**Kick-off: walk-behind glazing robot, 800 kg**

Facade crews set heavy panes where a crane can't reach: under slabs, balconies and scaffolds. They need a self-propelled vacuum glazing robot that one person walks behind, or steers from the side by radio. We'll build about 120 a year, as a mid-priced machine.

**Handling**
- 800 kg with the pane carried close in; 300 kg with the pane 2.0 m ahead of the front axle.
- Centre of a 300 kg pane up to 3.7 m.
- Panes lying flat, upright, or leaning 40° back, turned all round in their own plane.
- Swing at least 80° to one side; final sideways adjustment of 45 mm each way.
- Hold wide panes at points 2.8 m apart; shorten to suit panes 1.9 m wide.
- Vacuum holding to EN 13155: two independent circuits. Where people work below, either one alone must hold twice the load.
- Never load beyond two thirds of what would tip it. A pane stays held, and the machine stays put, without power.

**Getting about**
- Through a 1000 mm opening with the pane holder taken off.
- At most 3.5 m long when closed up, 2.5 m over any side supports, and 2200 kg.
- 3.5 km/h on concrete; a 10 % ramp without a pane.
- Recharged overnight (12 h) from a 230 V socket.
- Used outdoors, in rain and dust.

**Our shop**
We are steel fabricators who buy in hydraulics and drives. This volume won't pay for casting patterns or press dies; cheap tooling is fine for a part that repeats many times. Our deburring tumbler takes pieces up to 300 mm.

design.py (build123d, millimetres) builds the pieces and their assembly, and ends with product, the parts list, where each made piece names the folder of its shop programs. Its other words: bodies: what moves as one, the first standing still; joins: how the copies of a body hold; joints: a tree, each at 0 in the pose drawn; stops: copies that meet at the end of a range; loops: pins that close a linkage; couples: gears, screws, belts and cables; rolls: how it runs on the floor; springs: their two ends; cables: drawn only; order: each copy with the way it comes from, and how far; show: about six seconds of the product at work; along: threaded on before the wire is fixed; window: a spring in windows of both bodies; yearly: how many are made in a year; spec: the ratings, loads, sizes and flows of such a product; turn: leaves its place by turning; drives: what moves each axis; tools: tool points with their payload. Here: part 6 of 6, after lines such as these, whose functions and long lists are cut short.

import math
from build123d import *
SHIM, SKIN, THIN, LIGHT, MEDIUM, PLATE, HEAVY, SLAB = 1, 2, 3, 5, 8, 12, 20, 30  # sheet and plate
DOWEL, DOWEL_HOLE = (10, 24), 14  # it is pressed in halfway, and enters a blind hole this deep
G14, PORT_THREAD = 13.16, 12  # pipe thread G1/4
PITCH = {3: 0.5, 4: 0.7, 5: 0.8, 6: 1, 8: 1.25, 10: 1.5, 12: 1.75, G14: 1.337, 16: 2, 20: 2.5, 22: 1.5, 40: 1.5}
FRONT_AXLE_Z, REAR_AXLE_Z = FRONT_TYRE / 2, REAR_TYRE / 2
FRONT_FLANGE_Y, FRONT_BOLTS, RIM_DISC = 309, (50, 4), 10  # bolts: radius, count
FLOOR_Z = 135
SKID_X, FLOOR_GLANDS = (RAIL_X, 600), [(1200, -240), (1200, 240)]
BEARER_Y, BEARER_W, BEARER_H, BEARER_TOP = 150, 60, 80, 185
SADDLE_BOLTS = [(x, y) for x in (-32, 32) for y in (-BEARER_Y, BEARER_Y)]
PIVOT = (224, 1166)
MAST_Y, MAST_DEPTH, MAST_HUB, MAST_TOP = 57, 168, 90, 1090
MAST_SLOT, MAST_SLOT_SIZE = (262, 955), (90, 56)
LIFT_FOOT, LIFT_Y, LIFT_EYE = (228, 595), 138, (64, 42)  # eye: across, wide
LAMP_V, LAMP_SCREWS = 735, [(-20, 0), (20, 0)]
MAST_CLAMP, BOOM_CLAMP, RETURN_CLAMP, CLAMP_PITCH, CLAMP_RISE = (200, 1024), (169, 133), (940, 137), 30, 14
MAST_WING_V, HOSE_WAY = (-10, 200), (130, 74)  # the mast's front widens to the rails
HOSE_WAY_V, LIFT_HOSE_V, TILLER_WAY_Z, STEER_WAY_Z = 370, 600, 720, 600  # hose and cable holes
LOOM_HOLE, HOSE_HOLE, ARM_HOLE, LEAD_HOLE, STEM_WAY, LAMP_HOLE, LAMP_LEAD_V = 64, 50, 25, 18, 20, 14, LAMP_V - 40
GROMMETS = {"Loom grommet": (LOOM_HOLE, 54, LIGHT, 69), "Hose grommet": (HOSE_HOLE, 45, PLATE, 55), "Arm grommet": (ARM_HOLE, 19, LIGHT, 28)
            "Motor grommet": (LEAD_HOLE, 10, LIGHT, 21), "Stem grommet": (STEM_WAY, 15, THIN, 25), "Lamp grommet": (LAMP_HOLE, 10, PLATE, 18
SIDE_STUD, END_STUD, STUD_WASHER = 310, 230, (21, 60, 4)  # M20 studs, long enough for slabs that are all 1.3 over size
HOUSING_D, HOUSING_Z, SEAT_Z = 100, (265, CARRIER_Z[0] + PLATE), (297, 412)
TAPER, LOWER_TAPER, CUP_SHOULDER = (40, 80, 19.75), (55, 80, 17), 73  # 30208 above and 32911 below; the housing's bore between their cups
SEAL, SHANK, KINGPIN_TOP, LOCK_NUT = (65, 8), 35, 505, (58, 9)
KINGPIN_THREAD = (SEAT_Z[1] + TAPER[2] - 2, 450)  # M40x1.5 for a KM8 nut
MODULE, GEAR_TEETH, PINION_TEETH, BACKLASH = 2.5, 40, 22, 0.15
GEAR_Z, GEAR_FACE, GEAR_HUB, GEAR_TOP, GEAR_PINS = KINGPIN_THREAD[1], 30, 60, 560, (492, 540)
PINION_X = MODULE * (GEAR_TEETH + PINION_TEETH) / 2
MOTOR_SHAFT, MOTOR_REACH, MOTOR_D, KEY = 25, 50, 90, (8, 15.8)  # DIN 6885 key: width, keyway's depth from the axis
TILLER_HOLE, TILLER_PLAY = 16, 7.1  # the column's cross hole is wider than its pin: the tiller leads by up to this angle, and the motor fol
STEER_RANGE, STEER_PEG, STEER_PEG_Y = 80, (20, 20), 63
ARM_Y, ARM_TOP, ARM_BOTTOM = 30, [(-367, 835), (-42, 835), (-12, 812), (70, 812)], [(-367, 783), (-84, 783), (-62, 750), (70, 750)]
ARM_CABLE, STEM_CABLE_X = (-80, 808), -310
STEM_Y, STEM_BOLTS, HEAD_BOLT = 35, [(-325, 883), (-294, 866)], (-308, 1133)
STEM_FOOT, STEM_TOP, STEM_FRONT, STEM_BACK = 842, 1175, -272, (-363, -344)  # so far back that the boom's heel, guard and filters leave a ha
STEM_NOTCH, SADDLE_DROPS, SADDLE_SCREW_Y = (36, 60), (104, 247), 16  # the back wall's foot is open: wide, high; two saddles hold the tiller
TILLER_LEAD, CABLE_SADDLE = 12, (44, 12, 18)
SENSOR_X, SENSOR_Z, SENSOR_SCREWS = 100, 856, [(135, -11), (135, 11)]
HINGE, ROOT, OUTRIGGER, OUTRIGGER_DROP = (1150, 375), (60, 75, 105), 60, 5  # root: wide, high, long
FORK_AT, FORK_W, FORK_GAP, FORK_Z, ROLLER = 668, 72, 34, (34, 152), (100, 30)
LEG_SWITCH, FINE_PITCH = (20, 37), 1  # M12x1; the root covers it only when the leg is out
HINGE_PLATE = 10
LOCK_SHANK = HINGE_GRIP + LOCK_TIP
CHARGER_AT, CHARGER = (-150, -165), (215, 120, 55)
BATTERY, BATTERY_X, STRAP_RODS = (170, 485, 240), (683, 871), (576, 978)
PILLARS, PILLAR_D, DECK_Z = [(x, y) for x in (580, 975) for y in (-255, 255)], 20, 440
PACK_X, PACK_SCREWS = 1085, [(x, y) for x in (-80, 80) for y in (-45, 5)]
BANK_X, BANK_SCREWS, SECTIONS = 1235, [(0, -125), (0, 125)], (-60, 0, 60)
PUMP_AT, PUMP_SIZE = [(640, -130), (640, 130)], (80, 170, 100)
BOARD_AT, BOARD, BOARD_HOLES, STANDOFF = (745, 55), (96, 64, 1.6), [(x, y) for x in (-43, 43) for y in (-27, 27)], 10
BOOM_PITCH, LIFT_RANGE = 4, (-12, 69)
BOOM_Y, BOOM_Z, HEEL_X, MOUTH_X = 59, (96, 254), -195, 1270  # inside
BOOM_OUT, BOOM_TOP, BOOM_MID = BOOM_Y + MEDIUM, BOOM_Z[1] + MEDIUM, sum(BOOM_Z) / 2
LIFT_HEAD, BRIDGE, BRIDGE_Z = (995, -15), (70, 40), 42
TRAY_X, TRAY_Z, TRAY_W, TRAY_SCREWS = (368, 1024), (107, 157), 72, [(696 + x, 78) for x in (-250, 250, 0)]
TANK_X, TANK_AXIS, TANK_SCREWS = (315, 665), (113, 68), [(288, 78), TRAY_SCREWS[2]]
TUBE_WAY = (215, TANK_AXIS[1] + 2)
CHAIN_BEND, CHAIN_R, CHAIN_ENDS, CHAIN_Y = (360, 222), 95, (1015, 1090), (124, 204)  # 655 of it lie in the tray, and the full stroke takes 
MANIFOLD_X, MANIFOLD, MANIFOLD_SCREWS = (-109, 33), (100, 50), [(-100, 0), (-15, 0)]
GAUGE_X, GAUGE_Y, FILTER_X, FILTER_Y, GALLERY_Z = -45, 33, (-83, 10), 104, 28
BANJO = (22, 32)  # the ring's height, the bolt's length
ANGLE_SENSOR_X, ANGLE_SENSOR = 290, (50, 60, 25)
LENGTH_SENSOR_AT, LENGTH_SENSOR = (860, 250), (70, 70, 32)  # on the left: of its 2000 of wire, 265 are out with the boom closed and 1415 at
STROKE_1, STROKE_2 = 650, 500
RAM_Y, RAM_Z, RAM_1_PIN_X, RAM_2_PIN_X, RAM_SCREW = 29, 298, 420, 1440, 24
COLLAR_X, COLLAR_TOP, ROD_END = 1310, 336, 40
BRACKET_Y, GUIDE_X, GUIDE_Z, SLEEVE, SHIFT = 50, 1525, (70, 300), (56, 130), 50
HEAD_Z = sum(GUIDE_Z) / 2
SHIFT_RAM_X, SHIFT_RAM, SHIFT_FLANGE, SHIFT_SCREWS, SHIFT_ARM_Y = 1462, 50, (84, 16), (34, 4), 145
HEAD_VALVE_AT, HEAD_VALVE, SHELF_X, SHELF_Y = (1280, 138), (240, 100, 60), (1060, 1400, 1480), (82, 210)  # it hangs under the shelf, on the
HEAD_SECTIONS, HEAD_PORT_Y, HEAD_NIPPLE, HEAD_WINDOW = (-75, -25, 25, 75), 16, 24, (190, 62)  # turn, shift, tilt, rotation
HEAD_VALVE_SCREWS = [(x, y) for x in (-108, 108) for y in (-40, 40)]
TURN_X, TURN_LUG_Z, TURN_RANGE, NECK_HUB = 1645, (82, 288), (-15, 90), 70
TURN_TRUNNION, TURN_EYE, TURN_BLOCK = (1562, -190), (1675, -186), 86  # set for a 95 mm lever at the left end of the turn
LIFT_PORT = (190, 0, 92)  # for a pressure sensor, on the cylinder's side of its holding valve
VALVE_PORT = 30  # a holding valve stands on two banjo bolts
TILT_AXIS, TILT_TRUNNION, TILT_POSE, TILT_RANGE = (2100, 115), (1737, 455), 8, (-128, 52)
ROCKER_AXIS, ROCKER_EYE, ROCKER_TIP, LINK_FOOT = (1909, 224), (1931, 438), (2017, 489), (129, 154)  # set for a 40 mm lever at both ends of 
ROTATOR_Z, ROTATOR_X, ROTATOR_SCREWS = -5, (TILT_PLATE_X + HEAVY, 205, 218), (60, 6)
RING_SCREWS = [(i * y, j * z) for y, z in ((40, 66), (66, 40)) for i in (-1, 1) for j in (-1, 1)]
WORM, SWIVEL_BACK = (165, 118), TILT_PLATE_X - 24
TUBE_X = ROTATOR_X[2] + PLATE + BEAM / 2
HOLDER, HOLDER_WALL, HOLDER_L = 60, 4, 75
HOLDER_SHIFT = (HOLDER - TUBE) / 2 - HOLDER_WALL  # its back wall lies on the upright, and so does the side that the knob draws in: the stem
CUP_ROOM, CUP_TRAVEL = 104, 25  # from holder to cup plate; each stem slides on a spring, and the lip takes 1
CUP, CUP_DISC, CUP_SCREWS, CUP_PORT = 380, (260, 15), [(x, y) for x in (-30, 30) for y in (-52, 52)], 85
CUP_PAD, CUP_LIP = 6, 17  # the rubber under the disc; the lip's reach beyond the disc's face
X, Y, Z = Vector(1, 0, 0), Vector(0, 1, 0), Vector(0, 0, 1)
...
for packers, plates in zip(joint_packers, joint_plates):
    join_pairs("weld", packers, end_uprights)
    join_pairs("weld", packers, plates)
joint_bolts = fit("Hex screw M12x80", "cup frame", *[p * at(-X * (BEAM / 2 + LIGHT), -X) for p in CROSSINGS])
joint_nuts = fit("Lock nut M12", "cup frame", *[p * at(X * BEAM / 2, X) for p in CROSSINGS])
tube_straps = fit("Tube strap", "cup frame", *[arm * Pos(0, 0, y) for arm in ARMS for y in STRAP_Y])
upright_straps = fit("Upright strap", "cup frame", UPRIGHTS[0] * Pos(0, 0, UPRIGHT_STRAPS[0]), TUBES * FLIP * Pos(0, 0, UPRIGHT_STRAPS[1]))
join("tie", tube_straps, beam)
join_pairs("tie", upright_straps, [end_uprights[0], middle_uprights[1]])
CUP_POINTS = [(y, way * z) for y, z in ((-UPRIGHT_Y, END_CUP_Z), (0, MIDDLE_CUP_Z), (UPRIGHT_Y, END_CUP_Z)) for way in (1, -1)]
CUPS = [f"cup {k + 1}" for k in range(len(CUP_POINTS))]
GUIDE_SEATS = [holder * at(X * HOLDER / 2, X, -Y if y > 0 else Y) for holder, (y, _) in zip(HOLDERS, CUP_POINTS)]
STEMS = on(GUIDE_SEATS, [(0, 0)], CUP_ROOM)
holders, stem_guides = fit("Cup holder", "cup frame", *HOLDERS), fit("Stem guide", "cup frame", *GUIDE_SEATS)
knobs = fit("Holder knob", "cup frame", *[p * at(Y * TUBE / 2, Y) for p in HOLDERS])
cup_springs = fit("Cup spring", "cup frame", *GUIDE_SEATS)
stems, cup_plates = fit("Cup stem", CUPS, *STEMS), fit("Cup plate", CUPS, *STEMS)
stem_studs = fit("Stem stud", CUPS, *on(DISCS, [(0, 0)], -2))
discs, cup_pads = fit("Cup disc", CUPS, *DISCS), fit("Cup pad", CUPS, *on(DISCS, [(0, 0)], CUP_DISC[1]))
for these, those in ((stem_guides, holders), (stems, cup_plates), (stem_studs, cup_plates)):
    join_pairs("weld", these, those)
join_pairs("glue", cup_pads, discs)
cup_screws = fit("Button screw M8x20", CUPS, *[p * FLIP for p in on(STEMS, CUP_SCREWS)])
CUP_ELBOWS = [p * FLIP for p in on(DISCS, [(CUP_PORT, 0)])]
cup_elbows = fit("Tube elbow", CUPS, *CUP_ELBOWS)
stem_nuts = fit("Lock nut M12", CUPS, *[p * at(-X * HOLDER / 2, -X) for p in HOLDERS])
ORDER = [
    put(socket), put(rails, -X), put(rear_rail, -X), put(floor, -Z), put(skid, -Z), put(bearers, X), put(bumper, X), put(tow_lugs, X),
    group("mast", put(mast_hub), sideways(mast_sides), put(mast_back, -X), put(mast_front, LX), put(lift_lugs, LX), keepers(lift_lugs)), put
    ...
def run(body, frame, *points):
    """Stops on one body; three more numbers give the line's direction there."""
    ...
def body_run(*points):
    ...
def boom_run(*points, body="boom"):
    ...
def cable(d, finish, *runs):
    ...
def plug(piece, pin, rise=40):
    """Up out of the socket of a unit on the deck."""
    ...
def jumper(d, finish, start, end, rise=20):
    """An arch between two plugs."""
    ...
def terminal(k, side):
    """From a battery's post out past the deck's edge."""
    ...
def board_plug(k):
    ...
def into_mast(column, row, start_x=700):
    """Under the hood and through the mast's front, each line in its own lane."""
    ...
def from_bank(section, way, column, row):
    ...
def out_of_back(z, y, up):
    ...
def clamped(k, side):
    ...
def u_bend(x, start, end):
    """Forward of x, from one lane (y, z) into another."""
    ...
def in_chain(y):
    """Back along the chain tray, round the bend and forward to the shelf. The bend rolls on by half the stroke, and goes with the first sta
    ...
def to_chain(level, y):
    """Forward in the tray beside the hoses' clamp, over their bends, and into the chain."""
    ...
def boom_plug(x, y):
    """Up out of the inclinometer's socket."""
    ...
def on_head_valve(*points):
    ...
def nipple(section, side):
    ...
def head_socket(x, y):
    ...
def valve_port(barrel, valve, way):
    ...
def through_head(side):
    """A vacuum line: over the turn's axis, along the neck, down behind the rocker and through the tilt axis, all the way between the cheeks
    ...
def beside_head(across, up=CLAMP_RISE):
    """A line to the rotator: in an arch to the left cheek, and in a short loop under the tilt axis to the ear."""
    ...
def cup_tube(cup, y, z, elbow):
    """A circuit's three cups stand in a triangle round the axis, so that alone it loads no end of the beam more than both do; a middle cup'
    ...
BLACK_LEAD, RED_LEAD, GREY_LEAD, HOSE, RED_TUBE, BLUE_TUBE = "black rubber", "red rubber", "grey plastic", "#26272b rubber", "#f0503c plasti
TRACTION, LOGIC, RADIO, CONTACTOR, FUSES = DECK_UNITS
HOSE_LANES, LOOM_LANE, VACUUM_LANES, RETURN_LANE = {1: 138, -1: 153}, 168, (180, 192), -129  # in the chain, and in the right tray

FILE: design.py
POWER = [
    cable(12, BLACK_LEAD, body_run(*[(x, 205, BATTERY_TOP + 18) for x in BATTERY_X])),
    cable(12, RED_LEAD, terminal(0, -1), body_run((BATTERY_X[0], -282, 525), (682, -215, 572), (641, -185, 574, *X)), run("chassis", PULLS[0], (18, 0, -76, *Z))),
    cable(12, RED_LEAD, run("chassis", PULLS[0], (-18, 0, -76, *Z)), body_run((572, -170, 580), (680, -95, 590)), plug(FUSES, 0)[::-1]),
    cable(12, BLACK_LEAD, terminal(1, -1), body_run((870, -270, 540), (875, -195, 605)), plug(TRACTION, 0)[::-1]),
    cable(10, BLACK_LEAD, terminal(1, -1)[:2], body_run((930, -285, 395), (1040, -280, 340), (PACK_X, -225, FLOOR_Z + 163))),
    jumper(12, RED_LEAD, plug(FUSES, 1), plug(CONTACTOR, 7), 35), jumper(12, RED_LEAD, plug(CONTACTOR, 5), plug(TRACTION, 2), 45),
    jumper(10, RED_LEAD, plug(CONTACTOR, 4), plug(FUSES, 2), 50),
    cable(7, BLACK_LEAD, terminal(1, -1), body_run((850, -255, 560), (800, -110, 600)), plug(FUSES, 4)[::-1]),
    cable(10, RED_LEAD, plug(FUSES, 3), body_run((800, -90, 630), (1000, -170, 580), (PACK_X, -160, 420), (PACK_X, -160, FLOOR_Z + 202))),
    cable(18, "orange rubber", plug(TRACTION, 5, 20), body_run((975, -110, 620), (1380, -45, 520)), run("chassis", AXLE, *[(MOTOR_AXIS.X, -30, MOTOR_AXIS.Z + z) for z in (130, 84)])),
    cable(8, GREY_LEAD, plug(TRACTION, 3), body_run((950, -150, 590), (1400, -160, 480)), run("chassis", AXLE, *[(MOTOR_AXIS.X, -160, MOTOR_AXIS.Z + z) for z in (95, 62)])),
    cable(8, BLACK_LEAD, plug(FUSES, 6), into_mast(0, 2, 660), out_of_back(TILLER_WAY_Z, -16, -12), body_run((130, -70, 700), (60, -150, 688)), body_run((CHARGER_AT[0] + CHARGER[0] / 2 + 7, CHARGER_AT[1], 690))),
    cable(8, BLACK_LEAD, body_run((CHARGER_AT[0] - CHARGER[0] / 2 - 7, CHARGER_AT[1], 690), (-300, -160, 686), (-330, -120, 650), (-330, -58, 588), (-334, 22, 545), (-330, 48, 470), (-326, 28, 393), (-324, -25, 331))),
]
SIGNALS = [
    jumper(7, RED_LEAD, plug(FUSES, 7), plug(LOGIC, 0), 50), jumper(6, GREY_LEAD, plug(LOGIC, 6), plug(RADIO, 1), 30), jumper(6, GREY_LEAD, plug(LOGIC, 1), plug(TRACTION, 7), 40),
    jumper(8, RED_LEAD, plug(FUSES, 3), plug(LOGIC, 1), 70), jumper(5, "yellow plastic", plug(CONTACTOR, 7), plug(RADIO, 0), 60),
    jumper(6, RED_LEAD, plug(FUSES, 5), board_plug(0), 25), jumper(5, GREY_LEAD, plug(LOGIC, 2), board_plug(1), 30),
    *[jumper(6, BLACK_LEAD, board_plug(k + 2), body_run(*[(px, py + 50, DECK_Z + LIGHT + PUMP_SIZE[2] + z) for z in (0, 20)]), 25) for k, (px, py) in enumerate(PUMP_AT)],
    *[cable(6, BLACK_LEAD, plug(LOGIC, 3 + 2 * k), body_run((960, 100 + 10 * k, 555), (1170, y + 30, 450)), run("chassis", BANK, (0, y, 215), (0, y, 180))) for k, y in enumerate(SECTIONS)],
    cable(6, BLACK_LEAD, plug(LOGIC, 1), body_run((930, 40, 560), (1060, -100, 470), (PACK_X, -125, 380), (PACK_X, -125, FLOOR_Z + 202))),
    cable(8, BLACK_LEAD, plug(LOGIC, 4), into_mast(3, 0), out_of_back(STEER_WAY_Z, 0, 0), body_run((PINION_X + MOTOR_D / 2 - 5, 0, STEER_WAY_Z))),
    cable(TILLER_LEAD, BLACK_LEAD, plug(LOGIC, 2), into_mast(1, 1), out_of_back(TILLER_WAY_Z, -14, 8), body_run((135, -55, 700), (60, -95, 705)),
          run("tiller", HOME, (-40, -95, 775), (ARM_CABLE[0] + 4, -ARM_Y - 18, ARM_CABLE[1] - 1), (ARM_CABLE[0] - 4, 12 - ARM_Y, ARM_CABLE[1]), (-125, 8, 803), (STEM_CABLE_X + 65, 2, 803), (STEM_CABLE_X + 18, 2, 803), (STEM_CABLE_X, 0, ARM_TOP[0][1])),
          *[run("tiller", saddle, (0, 0, TILLER_LEAD / 2 + 0.1, *X)) for saddle in SADDLES[::-1]], run("tiller", HOME, (TILLER_X - 18, 0, STEM_TOP - 62))),
    cable(5, "#7a3020 plastic", plug(LOGIC, 6), into_mast(2, 1), out_of_back(TILLER_WAY_Z, 0, 18), body_run((140, 0, 790), (115, 0, 890), (40, 0, 915), (0, 0, 890), (0, 0, SENSOR_Z + 16))),
    cable(7, "yellow plastic", plug(CONTACTOR, 6), body_run((720, -100, 610)), into_mast(0, 1, 640), run("chassis", LEANING, (100, -15, 520)), run("chassis", STOP, (-8, 50, -95), (-3, 0, -40, *Z))),
    cable(5, "yellow plastic", plug(LOGIC, 0), into_mast(2.4, 0.7), run("chassis", LEANING, (100, 20, 520)), run("chassis", STOP, (10, 50, -95), (4, 0, -40, *Z))),
    cable(4, BLACK_LEAD, plug(RADIO, 4), into_mast(3.1, 3), body_run((285, 25, 760), (268, 30, 915), (252, MAST_Y - 6, 962), (228, MAST_Y + 10, 988)), run("chassis", AERIAL, (14, 17, 8))),
    cable(5, BLACK_LEAD, plug(LOGIC, 7), body_run((980, 135, 570), (1400, 150, 470)), run("chassis", AXLE, *[tuple(LOCK_SOLENOID + Y * 40 + Z * z) for z in (70, 22)])),
    *[cable(4, GREY_LEAD, plug(LOGIC, 4 + side), body_run((1010, 110 + side * 40, 540), (1175, y * 0.9, 420), (x, y, 230, *Z), (x, y, FLOOR_Z - SLAB, *Z), (x - 2, y + side * 16, 90, *Y), (x - 12, side * HINGE[1], 90)),
            run("chassis", switch, (4, side * 4.5, 15))) for (x, y), switch, side in zip(FLOOR_GLANDS, LEG_SWITCHES, SIDES)],
    *[cable(4, GREY_LEAD, run("chassis", first, (0, 0, 20, *Z)), body_run(*[(HINGE[0] + x, side * (HINGE[1] + y), z) for x, y, z in ((5, 28, 70), (-45, 22, 74), (-68, 36, 86))]), run("chassis", second, (0, 0, 20, *Z)))
      for first, second, side in zip(LEG_SWITCHES, PIN_SWITCHES, SIDES)],
    cable(6, BLACK_LEAD, plug(LOGIC, 4), into_mast(3, 1), run("chassis", LEANING, (120, 15, 450), (112, 0, LAMP_V - 110), (130, 0, LAMP_V - 56), (MAST_DEPTH - 10, 0, LAMP_LEAD_V - 1), (MAST_DEPTH + 14, 0, LAMP_LEAD_V), (MAST_DEPTH + 34, 0, LAMP_V - 29), (MAST_DEPTH + 42, 0, LAMP_V - 8))),
    cable(10, BLACK_LEAD, plug(LOGIC, 7), into_mast(3, 2), out_of_back(TILLER_WAY_Z, 2, -18), body_run((135, 50, 725), (100, 100, 860), (80, 104, 1000)),
          boom_run((-125, 104, 30), (-40, 104, 140), (150, 104, 150), (235, 92, 200), (265, 85, 300), (280, 48, 345)), boom_plug(-5, 14)[::-1]),
    cable(10, BLACK_LEAD, boom_run((ANGLE_SENSOR_X + 5, 14, BOOM_TOP + ANGLE_SENSOR[2] + 10, *Z), (296, 58, 342, *Y), (299, 101, 295), (305, 102, 220), (345, 102, 135)), to_chain(0, LOOM_LANE), on_head_valve((-HEAD_VALVE[0] / 2 - 14, 38, -19, *X))),
    cable(5, GREY_LEAD, boom_plug(0, 8), boom_run((305, 45, 350), (345, 84, 325), (480, 80, 268), (740, 102, 250)), run("boom", REEL, (0, -20, LENGTH_SENSOR[2] + 5, *Y))),
    cable(1, "steel", run("boom", REEL, (31, LENGTH_SENSOR[1] / 2, 25)), on_head_valve((-HEAD_VALVE[0] / 2, -46, -55))),
    # The leads and hoses to the turn and tilt cylinders stand in loops that are long enough for full turn and shift together
    cable(5, GREY_LEAD, head_socket(-3, -3), boom_run((1255, 65, 462), (1230, -85, 485), (1225, -205, 450), (1225, -215, 345), body="second stage"), run("turn barrel", TURN_AIM, *[(20 - TURN_BARREL[1], TURN_BARREL[0] / 2 + y, 0) for y in (45, 0)])),
    cable(5, GREY_LEAD, head_socket(0, 3), boom_run((1280, 200, 445), (1385, 245, 485), (1500, 190, 485), body="second stage"), run("tilt barrel", TILT_AIM, *[(-200, TILT_BARREL[0] / 2 + y, 0) for y in (45, 0)])),
    cable(5, GREY_LEAD, head_socket(3, -3), boom_run((1315, 150, 428), (1390, 182, 426), body="second stage"), beside_head(0, 2 * CLAMP_RISE + 7),
          run("tilt bracket", FRAME, (84, 142, 100, *X), (114, 136, 55, *Z), (112, 124, -105, *Z), (WORM[0] - 20, WORM[1], -137, *X))),
    *[cable(5, BLACK_LEAD, boom_plug(-5, side * 5 - 9), boom_run((255, side * 25 - 5, 345), (190, side * 70, 352), (138, side * 62, 356)), run("boom", valve, (66, 0, 59, *Z))) for side, valve in zip(SIDES, RELEASES)],
    cable(6, BLACK_LEAD, boom_plug(5, -14), boom_run((297, -48, 345), (300, -82, 290), (315, -83, 205), (390, -81, 162, *X)), u_bend(860, (-81, 162), (RETURN_LANE, 141)), boom_run((480, RETURN_LANE, 141, *X), (400, -120, 148), (345, -104, 178)),
          boom_run((318, -92, 230), (350, -84, 310), (440, -80, 385), (540, -RAM_Y - 20, 398), (570, -RAM_Y - 12, 376), body="first stage")),
    *[cable(5, GREY_LEAD, plug(LOGIC, 2 + 2 * k), into_mast(1 + k, 4.6), run("chassis", LEANING, (110, side * 4, 500), (MAST_DEPTH - 25, side * 4, LIFT_HOSE_V + 10), (MAST_DEPTH + 20, side * 6, LIFT_HOSE_V + 18)),
            run(LIFT_BARRELS[k], PRESSURE_PORTS[k], (-110, -side * 75, 20), (-30, -side * 15, 52), (0, 0, 28))) for k, side in enumerate(SIDES)],
]
HOSES = [
    *[cable(13, HOSE, run("chassis", PACK, (-35, side * 20 - 20, 165, *Z), (-30, side * 20 - 20, 225), (50, side * 50 - 15, 278)), run("chassis", BANK, (-16, side * 90, 215), (-10, side * 94, 75, *Z))) for side in SIDES],
    *[cable(11, HOSE, from_bank(1, way, 2 + side * 0.5 - 0.5, 3.5 + way * 0.5), run("chassis", LEANING, (90 + 8 * way, side * 9, 480), (MAST_DEPTH + 6, side * 9, LIFT_HOSE_V - 8 * way)),
            run(LIFT_BARRELS[k], LIFT_AIMS[k], (60, -side * (85 + 10 * way), 20 - 14 * way), (120, -side * 25, 70 - 14 * way), (165, -side * 8, 70 - 14 * way))) for k, side in enumerate(SIDES) for way in SIDES],
    *[cable(8, "chrome", run(barrel, place, (x, 0, 56), (x - way * 8, 0, 74), (x - way * 28, 0, 82), (225 + way * 60, 0, 82))) for barrel, place in zip(LIFT_BARRELS, LIFT_AIMS) for x, way in ((110, -1), (640, 1))],
    *[cable(13, HOSE, from_bank(0, way, 0, 3.5 + way * 0.5), body_run((305 + 9 * way, -15, 760), (286 + 9 * way, -14, 900), (260 + 8 * way, -MAST_Y - 2, 964 + 4 * way)), clamped(0, -way),
            boom_run((-128 + 14 * way, -82, -75), (-157 + 16 * way, -82, -5), (-135 + 13 * way, -82, 70 - 8 * way), (-72 + 8 * way, -80, 126 - 10 * way), (40, -80, 146 - 13 * way)), clamped(1, -way),
            clamped(2, -way)) for way in SIDES],
    *[cable(8, "chrome", u_bend(RETURN_CLAMP[0] + 16, (-BOOM_OUT - CLAMP_RISE, RETURN_CLAMP[1] - way * CLAMP_PITCH / 2), (RETURN_LANE, 123 - 7 * way))) for way in SIDES],
    *[cable(13, HOSE, boom_run(*[(x, RETURN_LANE, 123 - 7 * way, *X) for x in (RETURN_CLAMP[0] + 16, 480)], (390, -122, 127 - 7 * way), (312 - 8 * way, -108, 160 - 8 * way)),
            boom_run((280 - 10 * way, -100, 225), (308 - 12 * way, -96, 312 + 6 * way), (410 - 6 * way, -90, 362 + 10 * way), (505, -RAM_Y - 45, 358 + 9 * way), (565, -RAM_Y - 8, 358 + 9 * way), body="first stage")) for way in SIDES],
    *[cable(8, "chrome", boom_run((x, -RAM_Y, 376), (x, -RAM_Y, 392), (x + 25, -RAM_Y + 12, 418), (x + 105, RAM_Y - 12, 418), (x + 130, RAM_Y, 392), (x + 130, RAM_Y, 376), body="first stage")) for x in (585, 635)],
    *[cable(13, HOSE, from_bank(2, way, 2 + way, 2), out_of_back(TILLER_WAY_Z, 16, 8 * way), body_run((135, 45, 728 + 8 * way), (62 + 8 * way, 86, 820), (28 + 9 * way, 86, 920), (26 + 9 * way, 86, 1020)),
            boom_run((-165 + 10 * way, 84, -50), (-140 + 10 * way, 82, 70), (0, 80, 135 - 15 * way)), clamped(3, way), clamped(4, way)) for way in SIDES],
    *[cable(8, "chrome", clamped(4, way)[1:], u_bend(CHAIN_ENDS[0], (BOOM_OUT + CLAMP_RISE, RETURN_CLAMP[1] - way * CLAMP_PITCH / 2), (y, CHAIN_BEND[1] - CHAIN_R))) for way, y in HOSE_LANES.items()],
    *[cable(13, HOSE, in_chain(y), on_head_valve((-HEAD_VALVE[0] / 2 - HEAD_NIPPLE, -way * HEAD_PORT_Y, -19, *X))) for way, y in HOSE_LANES.items()],
    *[cable(11, HOSE, nipple(0, way), boom_run((1195 + 8 * way, 85 + 14 * way, 428 + 10 * way), (1205 + 30 * way, -85, 436 + 2 * way), (1275 + 55 * way, -255 + 15 * way, 408), body="second stage"), valve_port("turn barrel", TURN_VALVE, way)) for way in SIDES],
    cable(11, HOSE, nipple(1, -1), boom_run((1275, 88, 405), (1345, 0, 400), (1400, -88, 365), (1428, -104, 295), (SHIFT_RAM_X - 10, -72, HEAD_Z + 41), body="second stage")),
    cable(11, HOSE, nipple(1, 1), boom_run((1285, 182, 412), (1390, 205, 405), (1458, 172, 352), (SHIFT_RAM_X, 100, 285), (SHIFT_RAM_X, 76, HEAD_Z + 25, *Z), body="second stage")),
    *[cable(11, HOSE, nipple(2, way), boom_run((1295 + 15 * way, 178 + 16 * way, 482 - 14 * way), body="second stage"), run("tilt barrel", TILT_VALVE, (way * 40 - 65, 180 + 10 * way, 14)), valve_port("tilt barrel", TILT_VALVE, way)[1:]) for way in SIDES],
    *[cable(11, HOSE, nipple(3, way), boom_run((1390, 150 + 14 * way, 412), body="second stage"), beside_head(-way * CLAMP_PITCH / 2),
            run("tilt bracket", FRAME, (WORM[0] - 30, WORM[1], 165 + 18 * way, *X))) for way in SIDES],
]
VACUUM = [
    *[cable(10, colour, body_run(*[(PUMP_AT[k][0] - x, PUMP_AT[k][1] + 50, 525 + z) for x, z in ((40, 0), (70, 4))]), into_mast(1 + k, 0, 545)[1:],
            body_run((290 + 16 * k, -5, 700), (280 + 10 * k, -5, 890), (258 + 14 * k, -MAST_Y + 3, 942), (205 + 12 * k, -102, 972), (135 + 22 * k, -FILTER_Y, 1014), (50 + 35 * k, -FILTER_Y, 1085), (62 + 62 * k, -FILTER_Y, 1175)),
            run("boom", FILTERS[k], *[(x, 0, FILTER_Y - MANIFOLD[0] / 2) for x in (-205, -168)])) for k, colour in enumerate((BLUE_TUBE, RED_TUBE))],
    cable(10, HOSE, run("boom", OUTLET_SEATS[0], (28, 0, 17), (60, 0, 22)), boom_run((80, 110, 230), (220, 122, 100), (275, TANK_AXIS[0], TANK_AXIS[1]), (TANK_X[0], *TANK_AXIS))),
    cable(10, HOSE, run("boom", OUTLET_SEATS[1], (28, 0, 17), (70, 0, 17)), boom_run((30, 105, 290), (120, 120, 150), (190, 105, 80), (TUBE_WAY[0], BOOM_OUT - 5, TUBE_WAY[1]), (TUBE_WAY[0], 0, TUBE_WAY[1]), (TUBE_WAY[0], -BOOM_OUT, TUBE_WAY[1]),
                                                                                     (260, -TANK_AXIS[0], TANK_AXIS[1]), (TANK_X[0], -TANK_AXIS[0], TANK_AXIS[1]))),
    *[cable(10, HOSE, run("boom", RELEASES[k], (30, 0, 76, *Z)), boom_run(*down), to_chain(2 - k, VACUUM_LANES[k]),
            boom_run((1190, VACUUM_LANES[k] + 16, 317, *X), (1400, VACUUM_LANES[k] + 16, 317, *X), body="second stage"), through_head(side))
      for k, side, down in ((0, -1, [(143, -62, 318), (188, -84, 305), (232, -45, 288), (238, 45, 284), (255, 98, 245), (320, 102, 168)]), (1, 1, [(143, 62, 318), (180, 98, 280), (250, 104, 175), (335, 102, 131)]))],
]
TUBES_TO_CUPS = [cup_tube(cup, y, z, elbow) for cup, (y, z), elbow in zip(CUPS, CUP_POINTS, CUP_ELBOWS)]
# The energy chain, 80 wide, is drawn as its two side bands, from the tray's floor to the shelf
CHAIN = [cable(12, "black plastic", boom_run((CHAIN_ENDS[0] + 62, y, TRAY_Z[0] + SKIN + 6, *X)), in_chain(y)[:-1], boom_run((SHELF_X[0] - 50, y, CHAIN_BEND[1] + CHAIN_R, *X), (SHELF_X[0] + 20, y, COLLAR_TOP - 6, *X), body="second stage")) for y in CHAIN_Y]
CABLES = POWER + SIGNALS + HOSES + VACUUM + TUBES_TO_CUPS + CHAIN


# ---------------------------------------------------------------- pieces

PURPLE, BLACK, ZINC = "#a545c4 paint", "#2c2d31 paint", "zinc steel"
S355, S235, SHEET, PIN_STEEL, ACETAL = "structural steel S355", "mild steel S235", "steel DC01", "alloy steel 42CrMo4", "acetal (POM)"

MADE = [
    (S355, PURPLE, """Socket tube, Base rail, Rear rail, Floor, Skid plate, Axle bearer, Bumper, Tow lug, Mast side, Mast hub, Mast front, Lift lug, Carrier side, Carrier end, Carrier floor,
        Kingpin housing, Steering stop, Motor ledge, Hinge plate, Stop peg, Carrier cover, Column boss, Steering column, Column disc, Outrigger root, Outrigger tube, Fork plate, Boom side, Boom top, Boom bottom,
        Boom heel, Pivot doubler, Lifting bar, Lift bridge, Lift ear, First ram lug, Carriage plate, Guide lug, Shift arm, Turn lug, Turn rib, Trunnion plate, Neck hub, Neck plate, Neck side,
        Turn lever, Head back, Head cheek, Tilt boss, Rocker hub, Rocker plate, Tilt link, Link spacer, Tilt plate, Tilt ear, Link lug, Rear star, Front star"""),
    (S235, PURPLE, "Mast back, Bulkhead, Shoulder, Side frame, Nose plate, Deck pillar, Battery frame, Arm bottom, Arm top, Arm side, Stem lug, Fork hood, Pin keeper, Cover post, Switch lug, Clamp pad"),
    (SHEET, PURPLE, "Rear panel, Front panel, Vent cover, Hood top, Hood brow, Hood slope, Hood nose, Mouth cover"),
    (S355, BLACK, "Axle block, Kingpin, Stub axle, Steering peg, Cup holder, Stem guide"),
    (S235, BLACK, "Stem side, Stem wall, Stem back, Stop plate, Gauge guard"),
    (S355, ZINC, """Wheel hub, Hub flange, First stage, Second stage, Collar plate, Collar cheek, Tip plate, Tip cheek, Second ram lug, Valve shelf, Guide sleeve, Beam, Middle upright,
        Star packer, Beam extension, End upright, Joint packer, Front joint packer, Joint plate, Front joint plate"""),
    (S355, "blackened steel", "Cup plate, Cup stem, Stem stud"), ("spring steel", "blackened steel", "Cup spring, Centring spring"),
    (S235, ZINC, "Side slab, Rear slab, Small cap, Large cap, Tilt cap, Pivot flag, Sensor bracket, Bearing spacer, Spring cage, Tiller vane, Battery strap, Deck, Hose tray, Chain tray"),
    (SHEET, ZINC, "Front shim, Wide front shim, Mouth shim"),
    (PIN_STEEL, ZINC, ", ".join(["Pivot pin", "Trunnion pin", "Tilt pin", "Lock pin", "Beam splice", *[piece for piece in PLACES if piece.startswith("Pin ") and piece != "Pin keeper"]])),
    ("case-hardening steel 16MnCr5", "blackened steel", "Steering gear, Steering pinion"), (PIN_STEEL, "chrome", "Guide rod"),
    (ACETAL, "#ece6cf plastic", "Roller, Rear pad, Wide rear pad, Mouth shoe"), ("phosphor bronze", "bronze", "Front pad, Wide front pad, Mouth pad"),
    ("aluminium 6061-T6", "aluminium", "Cup disc"), ("aluminium 6061-T6", BLACK, "Vacuum manifold"),
    ("rubber EPDM", "#3c4048 rubber", "Cup pad"), ("FR4", "green", "Vacuum board"), (S355, ZINC, "Collar strap"),
]
PIECES = {piece: {"folder": piece.lower().replace(" ", "_"), "material": material, "finish": finish}
          for material, finish, names in MADE for piece in map(str.strip, names.split(","))}


def thread(d, start, end, male=False, pitch=None):
    return {"male": male, "d": d, "pitch": pitch or PITCH[d], "from": list(start), "to": list(end)}


def unit(name, *parts):
    """The parts of one bought unit: piece, material, finish, grams and its threads."""
    for piece, material, finish, grams, *threads in parts:
        PIECES[piece] = {"bought": name, "material": material, "finish": finish, "grams": grams, **({"threads": threads} if threads else {})}


STANDARDS = {"Button screw": "ISO7380", "Cap screw": "ISO4762", "Hex screw": "ISO4017", "Sunk screw": "ISO10642", "Lock nut": "ISO10511"}  # screws in tapped holes, and the kingpin nut, are set with thread locker
for piece in PLACES:
    kind, _, size = piece.rpartition(" ")
    if kind in STANDARDS:
        PIECES[piece] = {"bought": f"{STANDARDS[kind]} {size}", "finish": ZINC}
PIECES.update({piece: {"bought": name, "finish": ZINC} for piece, name in (("Side stud", f"ROD M20x{SIDE_STUD}"), ("End stud", f"ROD M20x{END_STUD}"), ("Plain washer M8", "ISO7089 M8"))})
PIECES["Dowel"] = {"bought": f"ISO2338 {DOWEL[0]}x{DOWEL[1]}"}
PIECES["Kingpin"]["threads"] = [thread(TAPER[0], Z * KINGPIN_THREAD[1], Z * KINGPIN_THREAD[0], True)]
STEEL, BRONZE, GREY, PLASTIC, RUBBER = "steel", "bronze-lined steel", "dark grey paint", "black plastic", "#303034 rubber"
PORT = [thread(G14, Z * 0, -Z * 9, True)]
unit("spring washer M8, DIN 127", ("Washer M8", STEEL, ZINC, 2))
unit("large washer M20, ISO 7093", ("Washer M20", STEEL, ZINC, 78))
unit("flanged composite bush 50 x 55 x 40, flange 65", ("Pivot bush", BRONZE, "bronze", 145))
unit("flanged composite bush 35 x 39 x 26, flange 47", ("Neck bush", BRONZE, "bronze", 53))
unit("flanged composite bush 40 x 44 x 26, flange 53", ("Tilt bush", BRONZE, "bronze", 62))
unit("wrapped composite bush 40 x 44 x 12", ("Pinion bush", BRONZE, "bronze", 24))
unit("wrapped composite bush 35 x 39 x 40", ("Lift bush", BRONZE, "bronze", 70))
unit("PTFE-lined plain bush, 30 bore, 34 outside, 30 long", ("Turn bush", BRONZE, "bronze", 45))
unit("PTFE-lined plain bush, 30 bore, 34 outside, 20 long", ("Trunnion bush", BRONZE, "bronze", 30))
unit("wrapped composite bush 40 x 44 x 40", ("Guide bush", BRONZE, "bronze", 79))
unit("wrapped composite bush 22 x 25 x 12", ("Link bush", BRONZE, "bronze", 10))
unit("wrapped composite bush 22 x 25 x 20", ("Rocker bush", BRONZE, "bronze", 17))
unit("tapered roller bearing 30208 J2 (40 x 80 x 19.75), greased", ("Taper cup", "bearing steel 100Cr6", "ground steel", 139), ("Taper cone", "bearing steel 100Cr6", "ground steel", 281))
unit("tapered roller bearing 32911 (55 x 80 x 17), greased", ("Lower taper cup", "bearing steel 100Cr6", "ground steel", 76), ("Lower taper cone", "bearing steel 100Cr6", "ground steel", 204))
unit("deep groove ball bearing 6208-2RS (40 x 80 x 18)", ("Bearing inner ring", "bearing steel 100Cr6", "ground steel", 115), ("Bearing outer ring", "bearing steel 100Cr6", "ground steel", 260))
unit("radial shaft seal 65 x 80 x 8, NBR", ("Kingpin seal", "rubber NBR", RUBBER, 25))
unit("bearing lock nut KM8, M40x1.5", ("Kingpin nut", STEEL, "blackened steel", 85, thread(TAPER[0], Z * 0, Z * LOCK_NUT[1])))
unit("diamond locating pin with shoulder, hardened and ground, shank 6 n6 x 9, head 9.95 x 13.5", ("Diamond pin", STEEL, "ground steel", 7))
unit("spring pin 12 x 55, ISO 8752", ("Spring pin", "spring steel", "blackened steel", 32))
unit("spring pin 13 x 60, ISO 8752", ("Splice pin", "spring steel", ZINC, 38))
unit("spacer sleeve 4.3 x 8 x 6", ("Cage spacer", STEEL, ZINC, 2))
unit("shoulder screw 16 x 40, M12, ISO 7379", ("Roller axle", STEEL, "blackened steel", 110, thread(12, -Z * (FORK_GAP + LIGHT), -Z * (FORK_GAP + LIGHT + 16), True)))
unit("bow of a shackle 12 mm, 2 t", ("Shackle bow", STEEL, ZINC, 240, thread(16, Y * 10.2, Y * 27)))
unit("screw pin M16 of a shackle", ("Shackle pin", STEEL, ZINC, 110, thread(16, -Z * 37, -Z * 54, True)))
unit("hexagon standoff M3 x 10, male and female", ("Board standoff", "brass", "brass", 2, thread(3, Z * 0, -Z * LIGHT, True), thread(3, Z * STANDOFF, Z * 3)))
unit("seven-lobe clamping knob 40 with M8x20 stud", ("Holder knob", "pa6", PLASTIC, 30, thread(8, Z * 20, Z * 0, True)))
unit("lever handle 12 x 120 with cylindrical grip and M10 stud", ("Lock handle", STEEL, ZINC, 215, thread(10, Z * 0, -Z * 20, True)))
unit("rod end, 22 mm eye, M16 male", ("Rod end", STEEL, ZINC, 380, thread(16, -X * ROD_END, -X * (ROD_END + 22), True)))
unit("wheel 205/50-10, solid industrial tyre on a steel rim, 2400 kg at 6 km/h", ("Front tyre", "rubber", RUBBER, 25000), ("Front rim", STEEL, "#c9d0d6 paint", 7500))
unit("wheel 4.00-8, solid tyre on a steel rim, 900 kg", ("Rear tyre", "rubber", RUBBER, 11500), ("Rear rim", STEEL, "#3a3b40 paint", 3500))
SADDLE = BEARER_TOP - FRONT_AXLE_Z
unit("transaxle with gearbox 50:1 and differential with spring-applied lock (24 V to release, with position switch), AC motor 24 V 4 kW, spring-applied brake and encoder",
     ("Transaxle", "cast iron", GREY, 36000, *[thread(12, (x, y, SADDLE), (x, y, SADDLE + 26)) for x, y in SADDLE_BOLTS]), ("Drive motor", STEEL, BLACK, 27000), ("Drive brake", STEEL, GREY, 3500),
     ("Differential lock", STEEL, BLACK, 750), ("Half shaft", STEEL, ZINC, 3100, *[thread(12, (x, y, 0), (x, y, -16)) for x, y in circle_of(*FRONT_BOLTS, 45)]))
unit("planetary gear motor 24 V 300 W with multiturn absolute encoder, 10 rpm, 180 N m and 250 at the peak", ("Steering motor", STEEL, BLACK, 5600),
     ("Steering shaft", STEEL, "ground steel", 380, thread(10, -Z * MOTOR_REACH, Z * (20 - MOTOR_REACH))))

unit("tiller head 24 V with on switch, belly switch, thumb throttles and keys",
     ("Tiller head", "pa6", "#34353a plastic", 1900, *[thread(8, *[(HEAD_BOLT[0] - TILLER_X, side * y, HEAD_BOLT[1] - STEM_TOP) for y in (ARM_Y, 5)]) for side in SIDES]),
     ("Belly button", "pa6", "#d9485e plastic", 70), ("Thumb wheel", "pa6", "#f0b040 plastic", 30), ("Tiller key", "pa6", "#f0b040 plastic", 22), ("Side key", "pa6", "#f0b040 plastic", 5))
unit("hydraulic cylinder 70/40 x 500, eye ends for 35 mm pins, 180 bar, with load-holding valve", ("Lift barrel", STEEL, BLACK, 15500, thread(G14, LIFT_PORT, Vector(LIFT_PORT) - Z * PORT_THREAD)), ("Lift rod", STEEL, "chrome", 8000))
BARREL_THREADS = [thread(10, (0, 0, way * RAM_SCREW), (-22, 0, way * RAM_SCREW)) for way in SIDES]
unit("hydraulic cylinder 45/28 x 650, foot flange, 250 bar, with load-holding and 24 V changeover valve", ("First barrel", STEEL, BLACK, 8200, *BARREL_THREADS), ("First rod", STEEL, "chrome", 4400))
unit("hydraulic cylinder 45/28 x 500, head flange, 250 bar, with load-holding valve", ("Second barrel", STEEL, BLACK, 6800, *BARREL_THREADS), ("Second rod", STEEL, "chrome", 3500, thread(16, X * 0, -X * 26)))
unit("hydraulic cylinder 40/22 x 100, foot flange, 250 bar", ("Shift barrel", STEEL, BLACK, 1600), ("Shift rod", STEEL, "chrome", 650, thread(12, X * 0, -X * 26)))
TURN_PORTS, TILT_PORTS = ([thread(G14, *[(x + way * VALVE_PORT, 0, d / 2 + z) for z in (VALVE_BOSS, -3)]) for way in SIDES] for d, _, x in (TURN_BARREL, TILT_BARREL))
unit("hydraulic cylinder 70/25 x 284, trunnion mount, 250 bar, with built-in stroke sensor 24 V, CAN", ("Turn barrel", STEEL, BLACK, 6400, *TURN_PORTS), ("Turn rod", STEEL, "chrome", 2400))
unit("hydraulic cylinder 70/25 x 349, trunnion mount, 250 bar, with built-in stroke sensor 24 V, CAN", ("Tilt barrel", STEEL, BLACK, 9000, *TILT_PORTS), ("Tilt rod", STEEL, "chrome", 2900))
unit("double load-holding valve 300 bar on G1/4 banjo bolts", ("Holding valve", STEEL, ZINC, 1200, *[thread(G14, *[(way * VALVE_PORT, 0, z) for z in (0, -9)], True) for way in SIDES]))
unit("worm slewing drive 62:1, 1500 N m, with orbital motor 32 cm3, absolute encoder 24 V and two-passage vacuum swivel",
     ("Rotator", "cast iron", BLACK, 13000, *[thread(10, (ROTATOR_X[0], y, z), (ROTATOR_X[0] + 22, y, z)) for y, z in circle_of(*ROTATOR_SCREWS, 30)]),
     ("Rotator motor", "cast iron", BLACK, 2400), ("Vacuum swivel", "aluminium", "aluminium", 450), ("Rotator encoder", "aluminium", BLACK, 120),
     ("Slewing ring", STEEL, BLACK, 8000, *[thread(10, (ROTATOR_X[2], y, z), (ROTATOR_X[2] - 24, y, z)) for y, z in RING_SCREWS]))
unit("sealed lead-acid battery 12 V 150 Ah, M8 terminals", ("Battery", "lead and polypropylene", "dark grey plastic", 45000))
unit("hydraulic power pack 24 V 2.5 kW, 8 l/min at 100 bar and 5 at 230, relief 250 bar, 8 l tank", ("Power pack", STEEL, BLACK, 27000))
unit("valve bank, 3 proportional solenoid sections 24 V; the lift relieves at 180 bar, the telescope at 180 out and 250 in", ("Valve bank", "aluminium", "aluminium", 11000))
unit("valve block 250 bar, 4 cartridge solenoid sections 24 V with closed centres, CAN; rotation relieves at 140 bar",
     ("Head valve", "aluminium", "aluminium", 7500, *[thread(8, (x, y, 0), (x, y, -16)) for x, y in HEAD_VALVE_SCREWS]))
unit("AC traction controller 24 V 350 A with brake output", ("Traction controller", "aluminium", "aluminium", 2800))
unit("mobile logic controller 24 V, with a supply of its own for 16 valve outputs 3 A and a steering bridge 25 A, CAN", ("Logic controller", "aluminium", GREY, 900))
unit("radio receiver 24 V, CAN, with stop relay", ("Radio receiver", "ABS", "orange plastic", 400))
unit("main contactor 24 V 400 A", ("Main contactor", "pa6", PLASTIC, 850))
unit("fuse box 32 V with minus bar: 350 A main, 175 A pump, 40 A outputs, 30 A charger, 15 A vacuum, 10 A control", ("Fuse box", "pa6", PLASTIC, 300))
unit("diaphragm vacuum pump 24 V 60 W, 35 l/min, with vacuum switch", ("Vacuum pump", "aluminium", GREY, 1900))
unit("battery charger 230 V to 24 V 25 A, isolated output, fused, with earthed case and cord", ("Charger", "aluminium", "#3aa5d0 paint", 2200))
unit("inclinometer 24 V with CAN junction, 5 valve outputs and 2 switch inputs", ("Inclinometer", "aluminium", BLACK, 120))
unit("draw-wire length sensor 24 V, 2000 mm, CAN", ("Length sensor", "aluminium", BLACK, 350))
unit("inductive proximity switch M12x1, 24 V, 4 mm, with lock nut", ("Leg switch", "brass", "nickel", 25, thread(12, Z * 0, -Z * HINGE_PLATE, True, FINE_PITCH)))
unit("cable gland G1/4 for 4 mm", ("Cable gland", "brass", "nickel", 18, *PORT))
unit("puck aerial 2.4 GHz on an M6 stud", ("Aerial", "ABS", PLASTIC, 40, thread(6, Z * 0, -Z * 10, True)))
unit("battery isolator switch 32 V 300 A in a recessed box 92 x 80", ("Isolator body", "pa6", PLASTIC, 420), ("Isolator knob", "pa6", "#3a3b40 plastic", 12))
unit("blank rating plate 100 x 80", ("Rating plate", "aluminium", "aluminium", 21))
unit("magnetic angle sensor 24 V, M12 stud", ("Steering sensor", "stainless steel", "steel", 70, thread(12, Z * 0, Z * 16, True)))
unit("diametric neodymium magnet 10 x 5", ("Steering magnet", "neodymium", "nickel", 3))
unit("pressure sensor 250 bar, G1/4, 24 V", ("Pressure sensor", "stainless steel", "steel", 70, *PORT))
unit("signal lamp with buzzer 24 V 5 W on a folding foot", ("Signal lamp", "PC", "white plastic", 220))
unit("recessed finger pull 92 x 80", ("Panel pull", "pa6", PLASTIC, 90))
unit("compact emergency stop switch for a 22 mm hole, 40 mm mushroom, 2 NC", ("Stop body", "pa6", "yellow plastic", 42, thread(22, -Z * 0.5, -Z * 13, True)), ("Stop head", "pa6", "red plastic", 14))
unit("fixing ring M22x1.5", ("Stop nut", "pa6", "grey plastic", 4, thread(22, Z * 0, Z * 6)))
unit("vacuum gauge 63 mm in a chrome case, G1/4", ("Gauge case", STEEL, "chrome", 115, *PORT), ("Gauge dial", "aluminium", "white paint", 4))
unit("latching 3/2 solenoid valve 24 V 6 W with vacuum switch, for a G1/4 banjo bolt", ("Release valve", "brass", "steel", 290))
unit("banjo bolt G1/4", ("Banjo bolt", "brass", "steel", 30, thread(G14, -Z * BANJO[0], -Z * BANJO[1], True)))
unit("vacuum filter G1/4 with elbow, check valve and self-sealing coupler", ("Filter elbow", "brass", "brass", 160, *PORT), ("Vacuum filter", "pa6", PLASTIC, 70), ("Filter coupler", "brass", "chrome", 80))
unit("vacuum reservoir 1.3 l with feet", ("Vacuum tank", STEEL, "#3c3e46 paint", 2100))
unit("push-in elbow G1/4, 10 mm tube", ("Tube elbow", "brass", "chrome", 30, *PORT))
for piece, (hole, bore, wall, _) in GROMMETS.items():
    unit(f"rubber grommet for a {hole} mm hole, {hole} x {bore}, {wall} mm panel", (piece, "rubber EPDM", RUBBER, round(hole * (wall + 4) / 64, 1)))
    PIECES[piece]["flexible"] = True
unit("self-adhesive sponge rubber strip EPDM 8 x 6, 1.33 m", ("Battery liner", "foam", "black rubber", 10))
for piece, (long, wide) in (("Hose way edging", HOSE_WAY), ("Slot edging", MAST_SLOT_SIZE)):
    unit(f"rubber edge trim for {PLATE} mm plate, cut to go round a slot {long} x {wide}", (piece, "rubber EPDM", RUBBER, round(long / 12)))
    PIECES[piece]["flexible"] = True
unit("hook-and-loop cable strap 16 x 300", ("Tube strap", "nylon webbing", "#2f6fc8 plastic", 5))
unit("hook-and-loop cable strap 16 x 250", ("Upright strap", "nylon webbing", "#2f6fc8 plastic", 4))
unit("twin hose clamp 2 x 14, DIN 3015-3", ("Hose clamp", "PP", "red plastic", 24))
unit("cable saddle for 12 mm, with two M4 inserts", ("Cable saddle", "pa6", PLASTIC, 11, *[thread(4, (0, side * SADDLE_SCREW_Y, 0), (0, side * SADDLE_SCREW_Y, PLATE)) for side in SIDES]))


# ---------------------------------------------------------------- axes

def joint(name, kind, parent, body, point, axis, reach=None, **more):
    return {"name": name, "type": kind, "on": parent, "moves": body, "at": turned(point), "axis": turned(axis), **({"range": list(reach)} if reach else {}), **more}


def ram_joints(barrel, piston, parent, place, ram):
    """A cylinder that swings on its foot: its hinge and its stroke."""
    axes = Plane(place)
    return [joint(barrel, "hinge", parent, barrel, axes.origin, axes.y_dir), joint(piston, "slide", barrel, piston, axes.origin, axes.x_dir, (ram[0] - ram[1], ram[2] - ram[1]))]


def loop(first, second, point, axis=Y):
    return {"between": [first, second], "at": turned(point), "axis": turned(axis)}


def drive(name, fixed, moving, rated, peak, speed, brake=True):
    return {"joint": name, "by": [fixed, moving], "rated": rated, "peak": peak, "speed": speed, "brake": brake}


JOINTS = [
    *[joint(body, "hinge", "chassis", body, hub.position, Y) for body, hub in zip(FRONT, FRONT_HUBS)],
    joint("steer", "hinge", "chassis", "steering", Z * SEAT_Z[0], Z, (-STEER_RANGE, STEER_RANGE)),
    joint("tiller", "hinge", "steering", "tiller", Z * GEAR_TOP, Z, (-TILLER_PLAY, TILLER_PLAY)),
    joint("steering pinion", "hinge", "chassis", "steering pinion", (PINION_X, 0, GEAR_Z), Z),
    *[joint(body, "hinge", "steering", body, hub.position, Y) for body, hub in zip(REAR, REAR_HUBS)],
    joint("lift", "hinge", "chassis", "boom", xz(PIVOT), -Y, LIFT_RANGE),
    *[j for k in (0, 1) for j in ram_joints(LIFT_BARRELS[k], LIFT_RODS[k], "chassis", LIFT_AIMS[k], LIFT_RAM)],
    joint("first telescope", "slide", "boom", "first stage", spot(BOOM, MOUTH_X, 0, BOOM_MID), BX, (0, STROKE_1)),
    joint("second telescope", "slide", "first stage", "second stage", spot(BOOM, MOUTH_X, 0, BOOM_MID), BX, (0, STROKE_2)),
    joint("shift", "slide", "second stage", "carriage", spot(BOOM, GUIDE_X, 0, GUIDE_Z[1]), Y, (-SHIFT, SHIFT)),
    joint("turn", "hinge", "carriage", "head", spot(BOOM, TURN_X, 0, HEAD_Z), BZ, TURN_RANGE),
    *ram_joints("turn barrel", "turn rod", "carriage", TURN_AIM, TURN_RAM),
    joint("tilt", "hinge", "head", "tilt bracket", TILT.position, -Y, TILT_RANGE, after={"lift": 30, "rotate": 30}),  # its two ends are freed only with the frame on the slant: see the limiter
    joint("rocker", "hinge", "head", "rocker", spot(BOOM, *xz(ROCKER_AXIS)), Y),
    joint("link", "hinge", "rocker", "link", LINK_AIM.position, Y),
    *ram_joints("tilt barrel", "tilt rod", "head", TILT_AIM, TILT_RAM),
    joint("rotate", "hinge", "tilt bracket", "cup frame", spot(FRAME, ROTATOR_X[1], 0, 0), TX, after={"lift": 45}),  # lower down, the long beam meets the floor
    *[joint(cup, "slide", "cup frame", cup, seat.position, TX, (-CUP_TRAVEL, 0)) for cup, seat in zip(CUPS, STEMS)],
    *[joint(LOCKS[k], "slide", "chassis", LOCKS[k], place_of(lock_pins[k]).position, Z, (0, LOCK_SHANK + 10), loose=True) for k in (0, 1)],
    *[joint(OUTRIGGERS[k], "hinge", "chassis", OUTRIGGERS[k], HINGES[k].position, Z * SIDES[k], (0, 90), holds_by=[lock_pins[k], roots[k]]) for k in (0, 1)],
    *[joint(ROLLERS[k], "hinge", OUTRIGGERS[k], ROLLERS[k], ROLLER_AXES[k].position, Y) for k in (0, 1)],
]
RANGES = {j["name"]: j.get("range") for j in JOINTS}
END_STOPS = [("first telescope", barrel_1, rod_1), ("second telescope", barrel_2, rod_2), ("shift", shift_barrel, shift_rod)]

product = {
    "name": "Glazing robot, 800 kg", "yearly": 120, "pieces": PIECES, "bodies": BODIES, "joins": JOINS, "joints": JOINTS,
    "stops": [{"joint": name, "at": end, "between": [barrel[0], piston[0]]} for name, barrel, piston in END_STOPS for end in RANGES[name]]
    + [{"joint": "steer", "at": end, "between": [steering_peg[0], steering_stop[0]]} for end in RANGES["steer"]]
    + [{"joint": "tiller", "at": end, "between": [column[0], gear_pins[1]]} for end in RANGES["tiller"]]
    + [{"joint": cup, "at": end, "between": [moving[k], fixed[k]]} for k, cup in enumerate(CUPS) for end, moving, fixed in zip(RANGES[cup], (cup_plates, stem_nuts), (stem_guides, holders))]
    + [{"joint": OUTRIGGERS[k], "at": end, "between": [roots[k], pegs[2 * k + n]]} for k in (0, 1) for n, end in enumerate(RANGES[OUTRIGGERS[k]])],
    "loops": [*[loop(LIFT_RODS[k], "boom", spot(BOOM, *xz(LIFT_HEAD, SIDES[k] * LIFT_Y))) for k in (0, 1)], loop("turn rod", "head", spot(BOOM, *TURN_EYE, HEAD_Z), BZ),
              loop("link", "tilt bracket", spot(TILT, *xz(LINK_FOOT))), loop("tilt rod", "rocker", spot(BOOM, *xz(ROCKER_EYE)))],
    "couples": [{"follows": "steering pinion", "drive": "steer", "ratio": -GEAR_TEETH / PINION_TEETH, "between": [pinion[0], gear[0]]}],
    "springs": [{"copy": spring, "from": ["cup frame", turned(seat.position)], "to": [cup, turned(stem.position)]} for spring, cup, seat, stem in zip(cup_springs, CUPS, GUIDE_SEATS, STEMS)]
    + [{"copy": centring_spring[0], "from": ["steering", turned(SPRING_ENDS[0])], "to": ["tiller", turned(SPRING_ENDS[1])], "window": True}],
    "rolls": {"along": turned(X), "wheels": [list(pair) for pair in zip(FRONT + REAR, front_tyres + rear_tyres)]},
    # A cylinder's or worm's brake is its holding valve, closed centre or self-locking thread, not a friction brake
    "drives": [*[drive(FRONT[k], transaxle[1], half_shafts[k], 370, 900, 276) for k in (0, 1)],  # one motor turns both wheels through the differential, and each has half
               drive("steer", steering_motor[0], steering_shaft[0], 320, 450, 30, brake=False),
               # Both cylinders together at 180 bar, though only the right one is named; rated at the top of the lift, peak up to 45 degrees
               drive("lift", lift_barrels[0], lift_rods[0], 36000, 47000, 2.5),
               # The next four pull at 230 and 250 bar, and push harder; the turn is rated at its shortest lever
               drive("first telescope", barrel_1[0], rod_1[0], 22400, 24400, 50), drive("second telescope", barrel_2[0], rod_2[0], 22400, 24400, 50),
               drive("shift", shift_barrel[0], shift_rod[0], 20000, 21900, 10),
               drive("turn", turn_barrel[0], turn_rod[0], 7200, 7900, 5),
               # From -98 to 45 degrees, at 230 and 250 bar; at the ends of the tilt it gives 3070 N m, where the rated load asks 2800
               drive("tilt", tilt_barrel[0], tilt_rod[0], 5000, 5400, 5),
               drive("rotate", rotator[1], ring[0], 800, 1200, 12)],
    "tools": [{"on": front_star[0], "at": turned(spot(FRAME, TUBE_X + HOLDER_SHIFT + HOLDER / 2 + CUP_ROOM + MEDIUM + CUP_DISC[1] + CUP_LIP, 0, 0)), "payload_kg": 800}],
    # Supply: two 12 V 150 Ah batteries in series give 24 V; they lift out once hood, deck and strap are off. Their plus goes through the isolator to the fuse box, and a lead of its own to its minus bar.
    # The charger (230 V, 25 A) feeds them through a 30 A fuse; its mains cord hangs free, and the plug is left off
    # Traction rail, 24 V, 350 A main fuse, 50 mm2: main contactor -> traction controller (350 A) -> drive motor (3 x 35 mm2); its brake and encoder share a 10-core lead.
    # Pump rail, 24 V, 175 A fuse, 25 mm2: main contactor -> fuse box -> starter solenoid -> pump motor (140 A); the logic controller pulls the solenoid in.
    # Output rail, 24 V, 40 A fuse, 6 mm2: main contactor -> fuse box -> the logic controller's output stages -> steering motor (25 A bridge), valve bank (3 leads, 2 A each),
    #   the solenoid that opens the differential lock (2 A), and by the boom loom the changeover valve and the head valve (2 A a coil).
    # Control rail, 24 V, 10 A fuse, ahead of the contactor: logic controller, signal lamp, radio receiver with its aerial, and every sensor. By the boom loom it reaches the
    #   inclinometer (CAN), which pulses both release valves and reads their vacuum switches; they latch, so that a pane stays held without power.
    #   Tiller head, steering sensor and the steering motor's encoder, both pressure sensors, length sensor, the lock's switch (in the solenoid's lead), each leg's two switches
    #   (in series) and traction controller report to the logic controller, and so do the stroke sensors of turn and tilt and the rotator's encoder, through the head valve.
    #   The radio's hand transmitter is left off
    # Vacuum rail, 24 V, 15 A fuse, ahead of the contactor: vacuum board -> a 4 A fuse for each circuit -> its pump (2.5 A) and that pump's vacuum switch.
    #   Each pump empties its reservoir through filter and check valve, and then rests; the release valve joins three cups to the reservoir, or shuts it off and lets air to them.
    #   The board gives one OK signal a circuit, high only while it has its supply and its vacuum. Without both, and both cup switches, lamp and buzzer go on and lifting is barred.
    #   A pump runs from 0.75 to 0.8 bar of vacuum, and the cup switches close at 0.7. At a friction of 0.5 the six cups then hold an upright pane with 21.8 to 25 kN, 2.8 to 3.2 times
    #   the rated load. One circuit alone holds 800 kg 1.4 to 1.6 times, and 550 kg twice, as EN 13155 asks where people work below. So with these six cups the limiter stops at 550 kg.
    # The stop button's first contact and the radio's stop relay lie in the contactor's coil circuit, and its second contact reports to the logic controller. It cuts
    #   traction, pump, steering and every oil valve. Springs then close both the brake and the differential lock, so either front wheel holds the machine; the holding valves keep the boom up.
    # Steering: the motor follows the tiller's lead over the wheels, the steering sensor less the motor's encoder, once it is over 2 degrees. Let go, the tiller springs back and the motor stops.
    # Limiter: from lift pressure, boom angle and length, turn, tilt, the rear wheels' steering angle and the leg switches it works out the load, where it hangs and where the tyres stand,
    #   and stops outward moves at two thirds of what would tip the machine: 800 kg with the boom closed (1400 tips it), but only 550 with these six cups, and 335 at full reach (505). Steering narrows the rear track, so it
    #   counts as an outward move, and a lost encoder as full lock. With the head turned and shifted to the left and that leg folded or unpinned, it allows (and this tips the machine):
    #     steering      straight     45 degrees   60 degrees   full lock
    #     lift 0        285 (433)    230 (348)    195 (294)    140 (217)
    #     lift 30       260 (394)    200 (303)    160 (247)    110 (168)
    #     lift 69       190 (289)    125 (188)     85 (129)     30 (52)
    #   With a pane it creeps, and ramps at 0.5 m/s2 where 2.3 would lift the rear wheels. The head turns only once the lock's switch is closed, and the lock stays in until it is straight again.
    # The limiter also keeps the cup frame 20 clear of boom and head. The frame rotates all round at tilts from -98 to 42, or from -30 if the head is turned past 60. Within 10 degrees of a
    #   level beam it tilts to -98 at any turn, and to -110 up to a turn of 60; between 30 and 50 degrees, with the head within 15 of straight, from -128 to 52. Rotator and turn stop at these edges too.
    # The boom's heel comes down toward the tiller as it lifts. The tiller's keys lift only to 25, with the tiller within 55 of straight, which leaves a hand over 150 of room; beyond that, where about 130 remain, the boom
    #   moves by radio alone, and not while a key or thumb wheel is pressed.
    "cables": CABLES,
    "order": [step for steps in ORDER for step in steps],
    "show": [{"move": {"roll": 500}, "seconds": 1}, {"move": {"lift": 40, "tilt": -44}, "seconds": 1.5}, {"move": {"first telescope": STROKE_1, "second telescope": STROKE_2}, "seconds": 1.5},
             {"move": {"rotate": 90}, "seconds": 1.5}, {"move": {"turn": 25, "shift": 40}, "seconds": 1}, {"move": {"steer": 35}, "seconds": 0.7}],
    "spec": {"grams": 1925000, "volts": 24, "flows": [  # the manifold's two galleries, from filter to outlet; the 0.8 bar is a vacuum
        {"of": "air", "bar": 0.8, "bore": 8, "in": turned(spot(inlet, 0, 0, -PORT_THREAD - 3)), "out": turned(spot(outlet, 0, 0, -PORT_THREAD - 3))} for inlet, outlet in zip(FILTERS, OUTLET_SEATS)]},
}
